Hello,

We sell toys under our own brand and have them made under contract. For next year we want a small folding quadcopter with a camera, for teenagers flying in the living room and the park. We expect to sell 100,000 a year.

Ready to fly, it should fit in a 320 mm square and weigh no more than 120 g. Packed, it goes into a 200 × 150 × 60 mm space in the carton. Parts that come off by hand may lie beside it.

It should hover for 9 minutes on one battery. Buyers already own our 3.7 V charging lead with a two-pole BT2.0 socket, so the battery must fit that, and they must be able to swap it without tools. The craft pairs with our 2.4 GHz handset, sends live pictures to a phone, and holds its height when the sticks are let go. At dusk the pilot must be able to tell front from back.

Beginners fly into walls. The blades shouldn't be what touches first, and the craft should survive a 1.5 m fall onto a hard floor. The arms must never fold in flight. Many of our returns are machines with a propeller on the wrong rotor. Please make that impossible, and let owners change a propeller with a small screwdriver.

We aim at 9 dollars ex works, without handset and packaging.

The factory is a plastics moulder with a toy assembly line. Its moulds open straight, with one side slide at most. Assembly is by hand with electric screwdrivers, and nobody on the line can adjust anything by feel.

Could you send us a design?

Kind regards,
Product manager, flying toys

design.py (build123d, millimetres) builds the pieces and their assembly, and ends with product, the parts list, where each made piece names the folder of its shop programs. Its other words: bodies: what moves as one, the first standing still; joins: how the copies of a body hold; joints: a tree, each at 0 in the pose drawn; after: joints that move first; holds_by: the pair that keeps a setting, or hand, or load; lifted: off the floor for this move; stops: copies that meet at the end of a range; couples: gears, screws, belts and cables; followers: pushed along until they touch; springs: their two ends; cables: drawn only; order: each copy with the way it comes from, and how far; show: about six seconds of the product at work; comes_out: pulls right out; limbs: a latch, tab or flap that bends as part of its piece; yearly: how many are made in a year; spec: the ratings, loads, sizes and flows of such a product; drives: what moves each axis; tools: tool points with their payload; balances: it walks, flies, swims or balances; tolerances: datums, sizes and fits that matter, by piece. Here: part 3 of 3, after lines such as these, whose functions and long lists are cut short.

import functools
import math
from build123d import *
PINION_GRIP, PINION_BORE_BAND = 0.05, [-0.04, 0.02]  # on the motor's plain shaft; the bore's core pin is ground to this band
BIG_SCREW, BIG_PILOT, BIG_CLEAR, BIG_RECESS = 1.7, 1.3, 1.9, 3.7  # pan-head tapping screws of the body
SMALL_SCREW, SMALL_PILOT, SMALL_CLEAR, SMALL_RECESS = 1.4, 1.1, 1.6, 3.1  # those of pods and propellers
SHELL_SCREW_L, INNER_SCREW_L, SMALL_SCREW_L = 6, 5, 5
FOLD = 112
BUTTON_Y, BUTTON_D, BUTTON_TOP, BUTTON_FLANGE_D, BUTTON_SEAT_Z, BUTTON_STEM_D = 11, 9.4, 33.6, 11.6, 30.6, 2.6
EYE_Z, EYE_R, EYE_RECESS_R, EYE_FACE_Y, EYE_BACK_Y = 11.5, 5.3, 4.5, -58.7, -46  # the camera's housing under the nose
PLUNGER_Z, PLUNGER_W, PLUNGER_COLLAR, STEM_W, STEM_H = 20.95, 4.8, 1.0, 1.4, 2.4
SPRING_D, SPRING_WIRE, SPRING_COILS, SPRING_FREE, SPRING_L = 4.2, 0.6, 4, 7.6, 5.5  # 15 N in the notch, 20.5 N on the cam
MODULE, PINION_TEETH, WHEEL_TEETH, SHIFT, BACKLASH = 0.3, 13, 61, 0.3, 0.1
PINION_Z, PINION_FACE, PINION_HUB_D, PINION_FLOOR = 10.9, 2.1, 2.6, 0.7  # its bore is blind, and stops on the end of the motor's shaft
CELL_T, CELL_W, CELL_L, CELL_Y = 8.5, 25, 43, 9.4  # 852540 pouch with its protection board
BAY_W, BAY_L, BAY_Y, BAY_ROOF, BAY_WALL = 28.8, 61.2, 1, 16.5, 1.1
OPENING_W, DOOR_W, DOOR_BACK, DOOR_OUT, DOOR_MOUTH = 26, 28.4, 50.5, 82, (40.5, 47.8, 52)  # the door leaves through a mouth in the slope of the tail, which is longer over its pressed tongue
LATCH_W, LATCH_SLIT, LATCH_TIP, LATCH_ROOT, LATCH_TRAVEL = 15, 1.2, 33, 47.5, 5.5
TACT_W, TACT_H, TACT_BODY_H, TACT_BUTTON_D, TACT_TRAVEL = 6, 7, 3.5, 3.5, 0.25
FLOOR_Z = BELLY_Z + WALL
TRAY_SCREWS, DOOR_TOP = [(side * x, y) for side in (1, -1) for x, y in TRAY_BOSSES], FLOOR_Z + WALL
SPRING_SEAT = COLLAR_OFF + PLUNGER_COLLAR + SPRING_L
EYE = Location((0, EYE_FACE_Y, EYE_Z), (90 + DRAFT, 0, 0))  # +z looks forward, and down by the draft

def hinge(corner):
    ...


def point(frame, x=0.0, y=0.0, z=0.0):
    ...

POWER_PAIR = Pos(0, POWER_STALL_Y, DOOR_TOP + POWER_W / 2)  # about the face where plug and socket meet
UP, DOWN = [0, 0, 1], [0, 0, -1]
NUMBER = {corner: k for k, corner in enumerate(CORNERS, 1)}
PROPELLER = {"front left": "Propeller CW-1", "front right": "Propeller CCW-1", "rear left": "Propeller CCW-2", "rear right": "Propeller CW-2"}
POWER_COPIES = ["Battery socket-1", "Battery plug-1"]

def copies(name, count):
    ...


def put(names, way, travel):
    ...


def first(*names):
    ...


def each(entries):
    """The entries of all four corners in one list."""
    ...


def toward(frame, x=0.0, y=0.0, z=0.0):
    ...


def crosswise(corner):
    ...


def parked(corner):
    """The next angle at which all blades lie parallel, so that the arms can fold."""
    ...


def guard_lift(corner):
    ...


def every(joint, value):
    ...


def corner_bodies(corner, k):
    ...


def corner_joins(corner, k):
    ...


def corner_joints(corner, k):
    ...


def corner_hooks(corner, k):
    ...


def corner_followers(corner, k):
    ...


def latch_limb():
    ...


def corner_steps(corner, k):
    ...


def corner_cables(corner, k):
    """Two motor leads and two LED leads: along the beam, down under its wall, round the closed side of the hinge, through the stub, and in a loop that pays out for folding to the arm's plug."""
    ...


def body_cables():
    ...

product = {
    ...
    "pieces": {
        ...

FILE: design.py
        "Shell screw": {"bought": f"TAPPING {BIG_SCREW}x{SHELL_SCREW_L}"},
        "Tray screw": {"bought": f"TAPPING {BIG_SCREW}x{INNER_SCREW_L}"}, "Board screw": {"bought": f"TAPPING {BIG_SCREW}x{INNER_SCREW_L}"},
        "Cover screw": {"bought": f"TAPPING {SMALL_SCREW}x{SMALL_SCREW_L}"},
        "Propeller screw": {"bought": f"TAPPING {SMALL_SCREW}x{SMALL_SCREW_L}", "finish": "blackened steel"},
    },
    "bodies": {"fuselage": ["Lower shell-1"], "door": ["Battery door-1"], "battery": ["Cell-1"], "battery lead": POWER_COPIES,
               "button": ["Power button-1", "Switch plunger-1"], **dict(each(corner_bodies))},
    "joins": [*each(corner_joins), ["Cell pad-1", "Battery tray-1", "glue"], ["Barometer foam-1", "Barometer-1", "glue"], ["Lens bezel-1", "Lower shell-1", "glue"], ["Camera-1", "Lens bezel-1", "press"],
              ["Switch body-1", "Flight board-1", "solder"], ["Barometer-1", "Flight board-1", "solder"], ["Camera socket-1", "Flight board-1", "solder"],
              ["Battery plug-1", "Battery socket-1", "press"], ["Camera plug-1", "Camera socket-1", "press"]],
    "joints": [*each(corner_joints),
               {"name": "door", "type": "slide", "on": "fuselage", "moves": "door", "at": [0, BAY_Y, FLOOR_Z], "axis": [0, 1, 0], "range": [0, DOOR_OUT],
                "after": {"door latch": LATCH_TRAVEL}, "comes_out": True, "holds_by": ["Battery door-1", "Lower shell-1"]},
               {"name": "battery change", "type": "slide", "on": "fuselage", "moves": "battery", "at": [0, CELL_Y, DOOR_TOP], "axis": DOWN, "range": [0, 12],
                "after": {"door": DOOR_OUT}, "comes_out": True, "holds_by": ["Cell-1", "Cell pad-1"], "lifted": True},
               {"name": "plug lift", "type": "slide", "on": "fuselage", "moves": "battery lead", "at": point(POWER_PAIR), "axis": DOWN, "range": [0, 22],
                "after": {"door": DOOR_OUT, "battery change": 12}, "comes_out": True, "holds_by": "hand", "lifted": True},
               {"name": "power", "type": "slide", "on": "fuselage", "moves": "button", "at": [0, BUTTON_Y, BUTTON_TOP], "axis": DOWN, "range": [0, TACT_TRAVEL],
                "holds_by": ["Switch plunger-1", "Switch body-1"]}],
    "stops": [*each(lambda corner, k: [{"joint": f"{corner} fold", "at": at, "between": [f"Arm-{k}", "Lower shell-1"]} for at in (0, FOLD)]),
              {"joint": "door", "at": 0, "between": ["Battery door-1", "Battery tray-1"]},
              {"joint": "power", "at": TACT_TRAVEL, "between": ["Switch plunger-1", "Switch body-1"]}],
    "limbs": [*each(corner_hooks), latch_limb()],
    "followers": each(corner_followers),
    "springs": each(lambda corner, k: [{"copy": f"Detent spring-{k}", "from": ["fuselage", point(hinge(corner), -SPRING_SEAT, z=PLUNGER_Z)],
                                        "to": [f"{corner} plunger", point(hinge(corner), SPRING_L - SPRING_SEAT, z=PLUNGER_Z)]}]),
    "couples": each(lambda corner, k: [{"follows": f"{corner} motor", "drive": f"{corner} rotor", "ratio": -WHEEL_TEETH / PINION_TEETH, "between": [f"Pinion-{k}", f"Gear wheel-{k}"]}]),
    # The motor has 0.7 ohm, and gives 1 mN m at its rated 1.4 A and 1.45 at 2 A, where the board limits it; the gears pass 90% of it. A hover takes 2.8 mN m at 5,600 rpm.
    # With 0.08 ohm in cell and plug, full throttle lifts 1.6 times the weight on a full cell, 1.3 times at 3.7 V and 1.2 at 3.5 V, where the controller lands.
    "drives": each(lambda corner, k: [{"joint": f"{corner} rotor", "by": [f"Motor can-{k}", f"Motor shaft-{k}"], "rated": 0.004, "peak": 0.006, "speed": 39000}]),
    "tools": [{"on": "Camera-1", "at": [0, EYE_FACE_Y, EYE_Z], "payload_kg": 0}],
    "balances": True,
    # Rails
    #   VBAT   the cell, 3.7 V (3.0 to 4.2), through its protection board, the BT2.0 plug and the pigtail J1: 3.5 A in a hover, 5.3 to 6.3 A at full throttle, 8.4 A with all motors at their limit
    #   +3V0   regulator U4 from VBAT, 3.0 V, 40 mA of its 250: controller U1, gyro U2, radio U3, barometer U5
    # Loads and inputs
    #   Motors, 0.95 A each in a hover: MOSFETs Q1 to Q4 (5.7 A) with flyback diodes D1 to D4, pins 1 and 2 of J2 to J5, the motor's own two leads.
    #     The controller reads the shunts R18 to R21, holds each motor to the 2 A of its plug, and shuts a blocked one off after 0.2 s
    #   Lights, 15 mA for the two lamps of each arm, in parallel: Q6 (front, blue) and Q5 (rear, red) with resistors R5 to R8, pins 3 and 4 of J2 to J5, the yellow and green lead of each arm
    #   Video board, 0.27 A: Q7 and J6, three leads (supply, switched return, shutter); the camera hangs on it by its ribbon
    #   Gyro and barometer: on the flight board, on the controller's I2C bus. Radio: on the flight board, with the grey wire as its aerial
    #   Power button SW1: a controller input; it wakes the board, or shuts all MOSFETs. The motors have no brakes or encoders
    "cables": [*each(corner_cables), *body_cables()],
    "order": [
        *each(corner_steps),
        {"group": "board", "steps": [first("Flight board-1"), put(["Switch body-1", "Switch plunger-1"], UP, 5), put([*copies("Arm socket", 4), "Camera socket-1", "Barometer-1"], UP, 6),
                                     put("Barometer foam-1", UP, 5)]},
        {"group": "tray", "steps": [first("Battery tray-1"), put("Cell pad-1", DOWN, 12), put("@board", UP, 10), put(copies("Board screw", 4), UP, 12)]},
        {"group": "camera", "steps": [first("Lens bezel-1"), put("Camera-1", toward(EYE, z=-1), 6)]},
        first("Lower shell-1"), {"put": ["@camera"], "path": [toward(EYE, z=-4), [0, 0, 20]]}, put("Video board-1", UP, 18),
        put("@tray", UP, 20), put(copies("Tray screw", len(TRAY_SCREWS)), UP, 20),
        *[put(f"@detent {k}", UP, 8) for k in NUMBER.values()], *[put(f"@arm {k}", UP, 15) for k in NUMBER.values()],
        put(["Arm plug-1", "Arm plug-2", "Camera plug-1"], [0, -1, 0], 6), put(["Arm plug-3", "Arm plug-4"], [0, 1, 0], 6),
        put("Power button-1", UP, 8), put("Canopy-1", UP, 30), put(copies("Shell screw", 8), DOWN, 25),
        put(copies("Guard", 4), UP, 30), put(list(PROPELLER.values()), UP, 12), put(copies("Propeller screw", 4), UP, 10),
        {"group": "battery lead", "steps": [first("Battery socket-1"), put("Battery plug-1", [1, 0, 0], 6)]},
        put("Cell-1", DOWN, 16), put("@battery lead", DOWN, 16), put("Battery door-1", [0, 1, 0], DOOR_OUT),
    ],
    "show": [{"move": {"power": TACT_TRAVEL}, "seconds": 0.2}, {"move": {"power": 0}, "light": True, "seconds": 0.2},
             {"move": every("rotor", crosswise), "seconds": 3, "steady": True},
             {"move": every("guard plug", guard_lift), "seconds": 0.6}, {"move": every("rotor", parked), "seconds": 0.3},
             {"move": {**every("fold", lambda corner: FOLD), **every("rotor", lambda corner: parked(corner) + FOLD)}, "seconds": 1.8}],
    "tolerances": {"Pinion": {"features": [{"at": [0, 0, PINION_Z], "size": PINION_BORE_BAND}]}},
    "spec": {"size": [292, 292, None], "grams": 92, "volts": 3.7, "run_hours": 0.15},
}
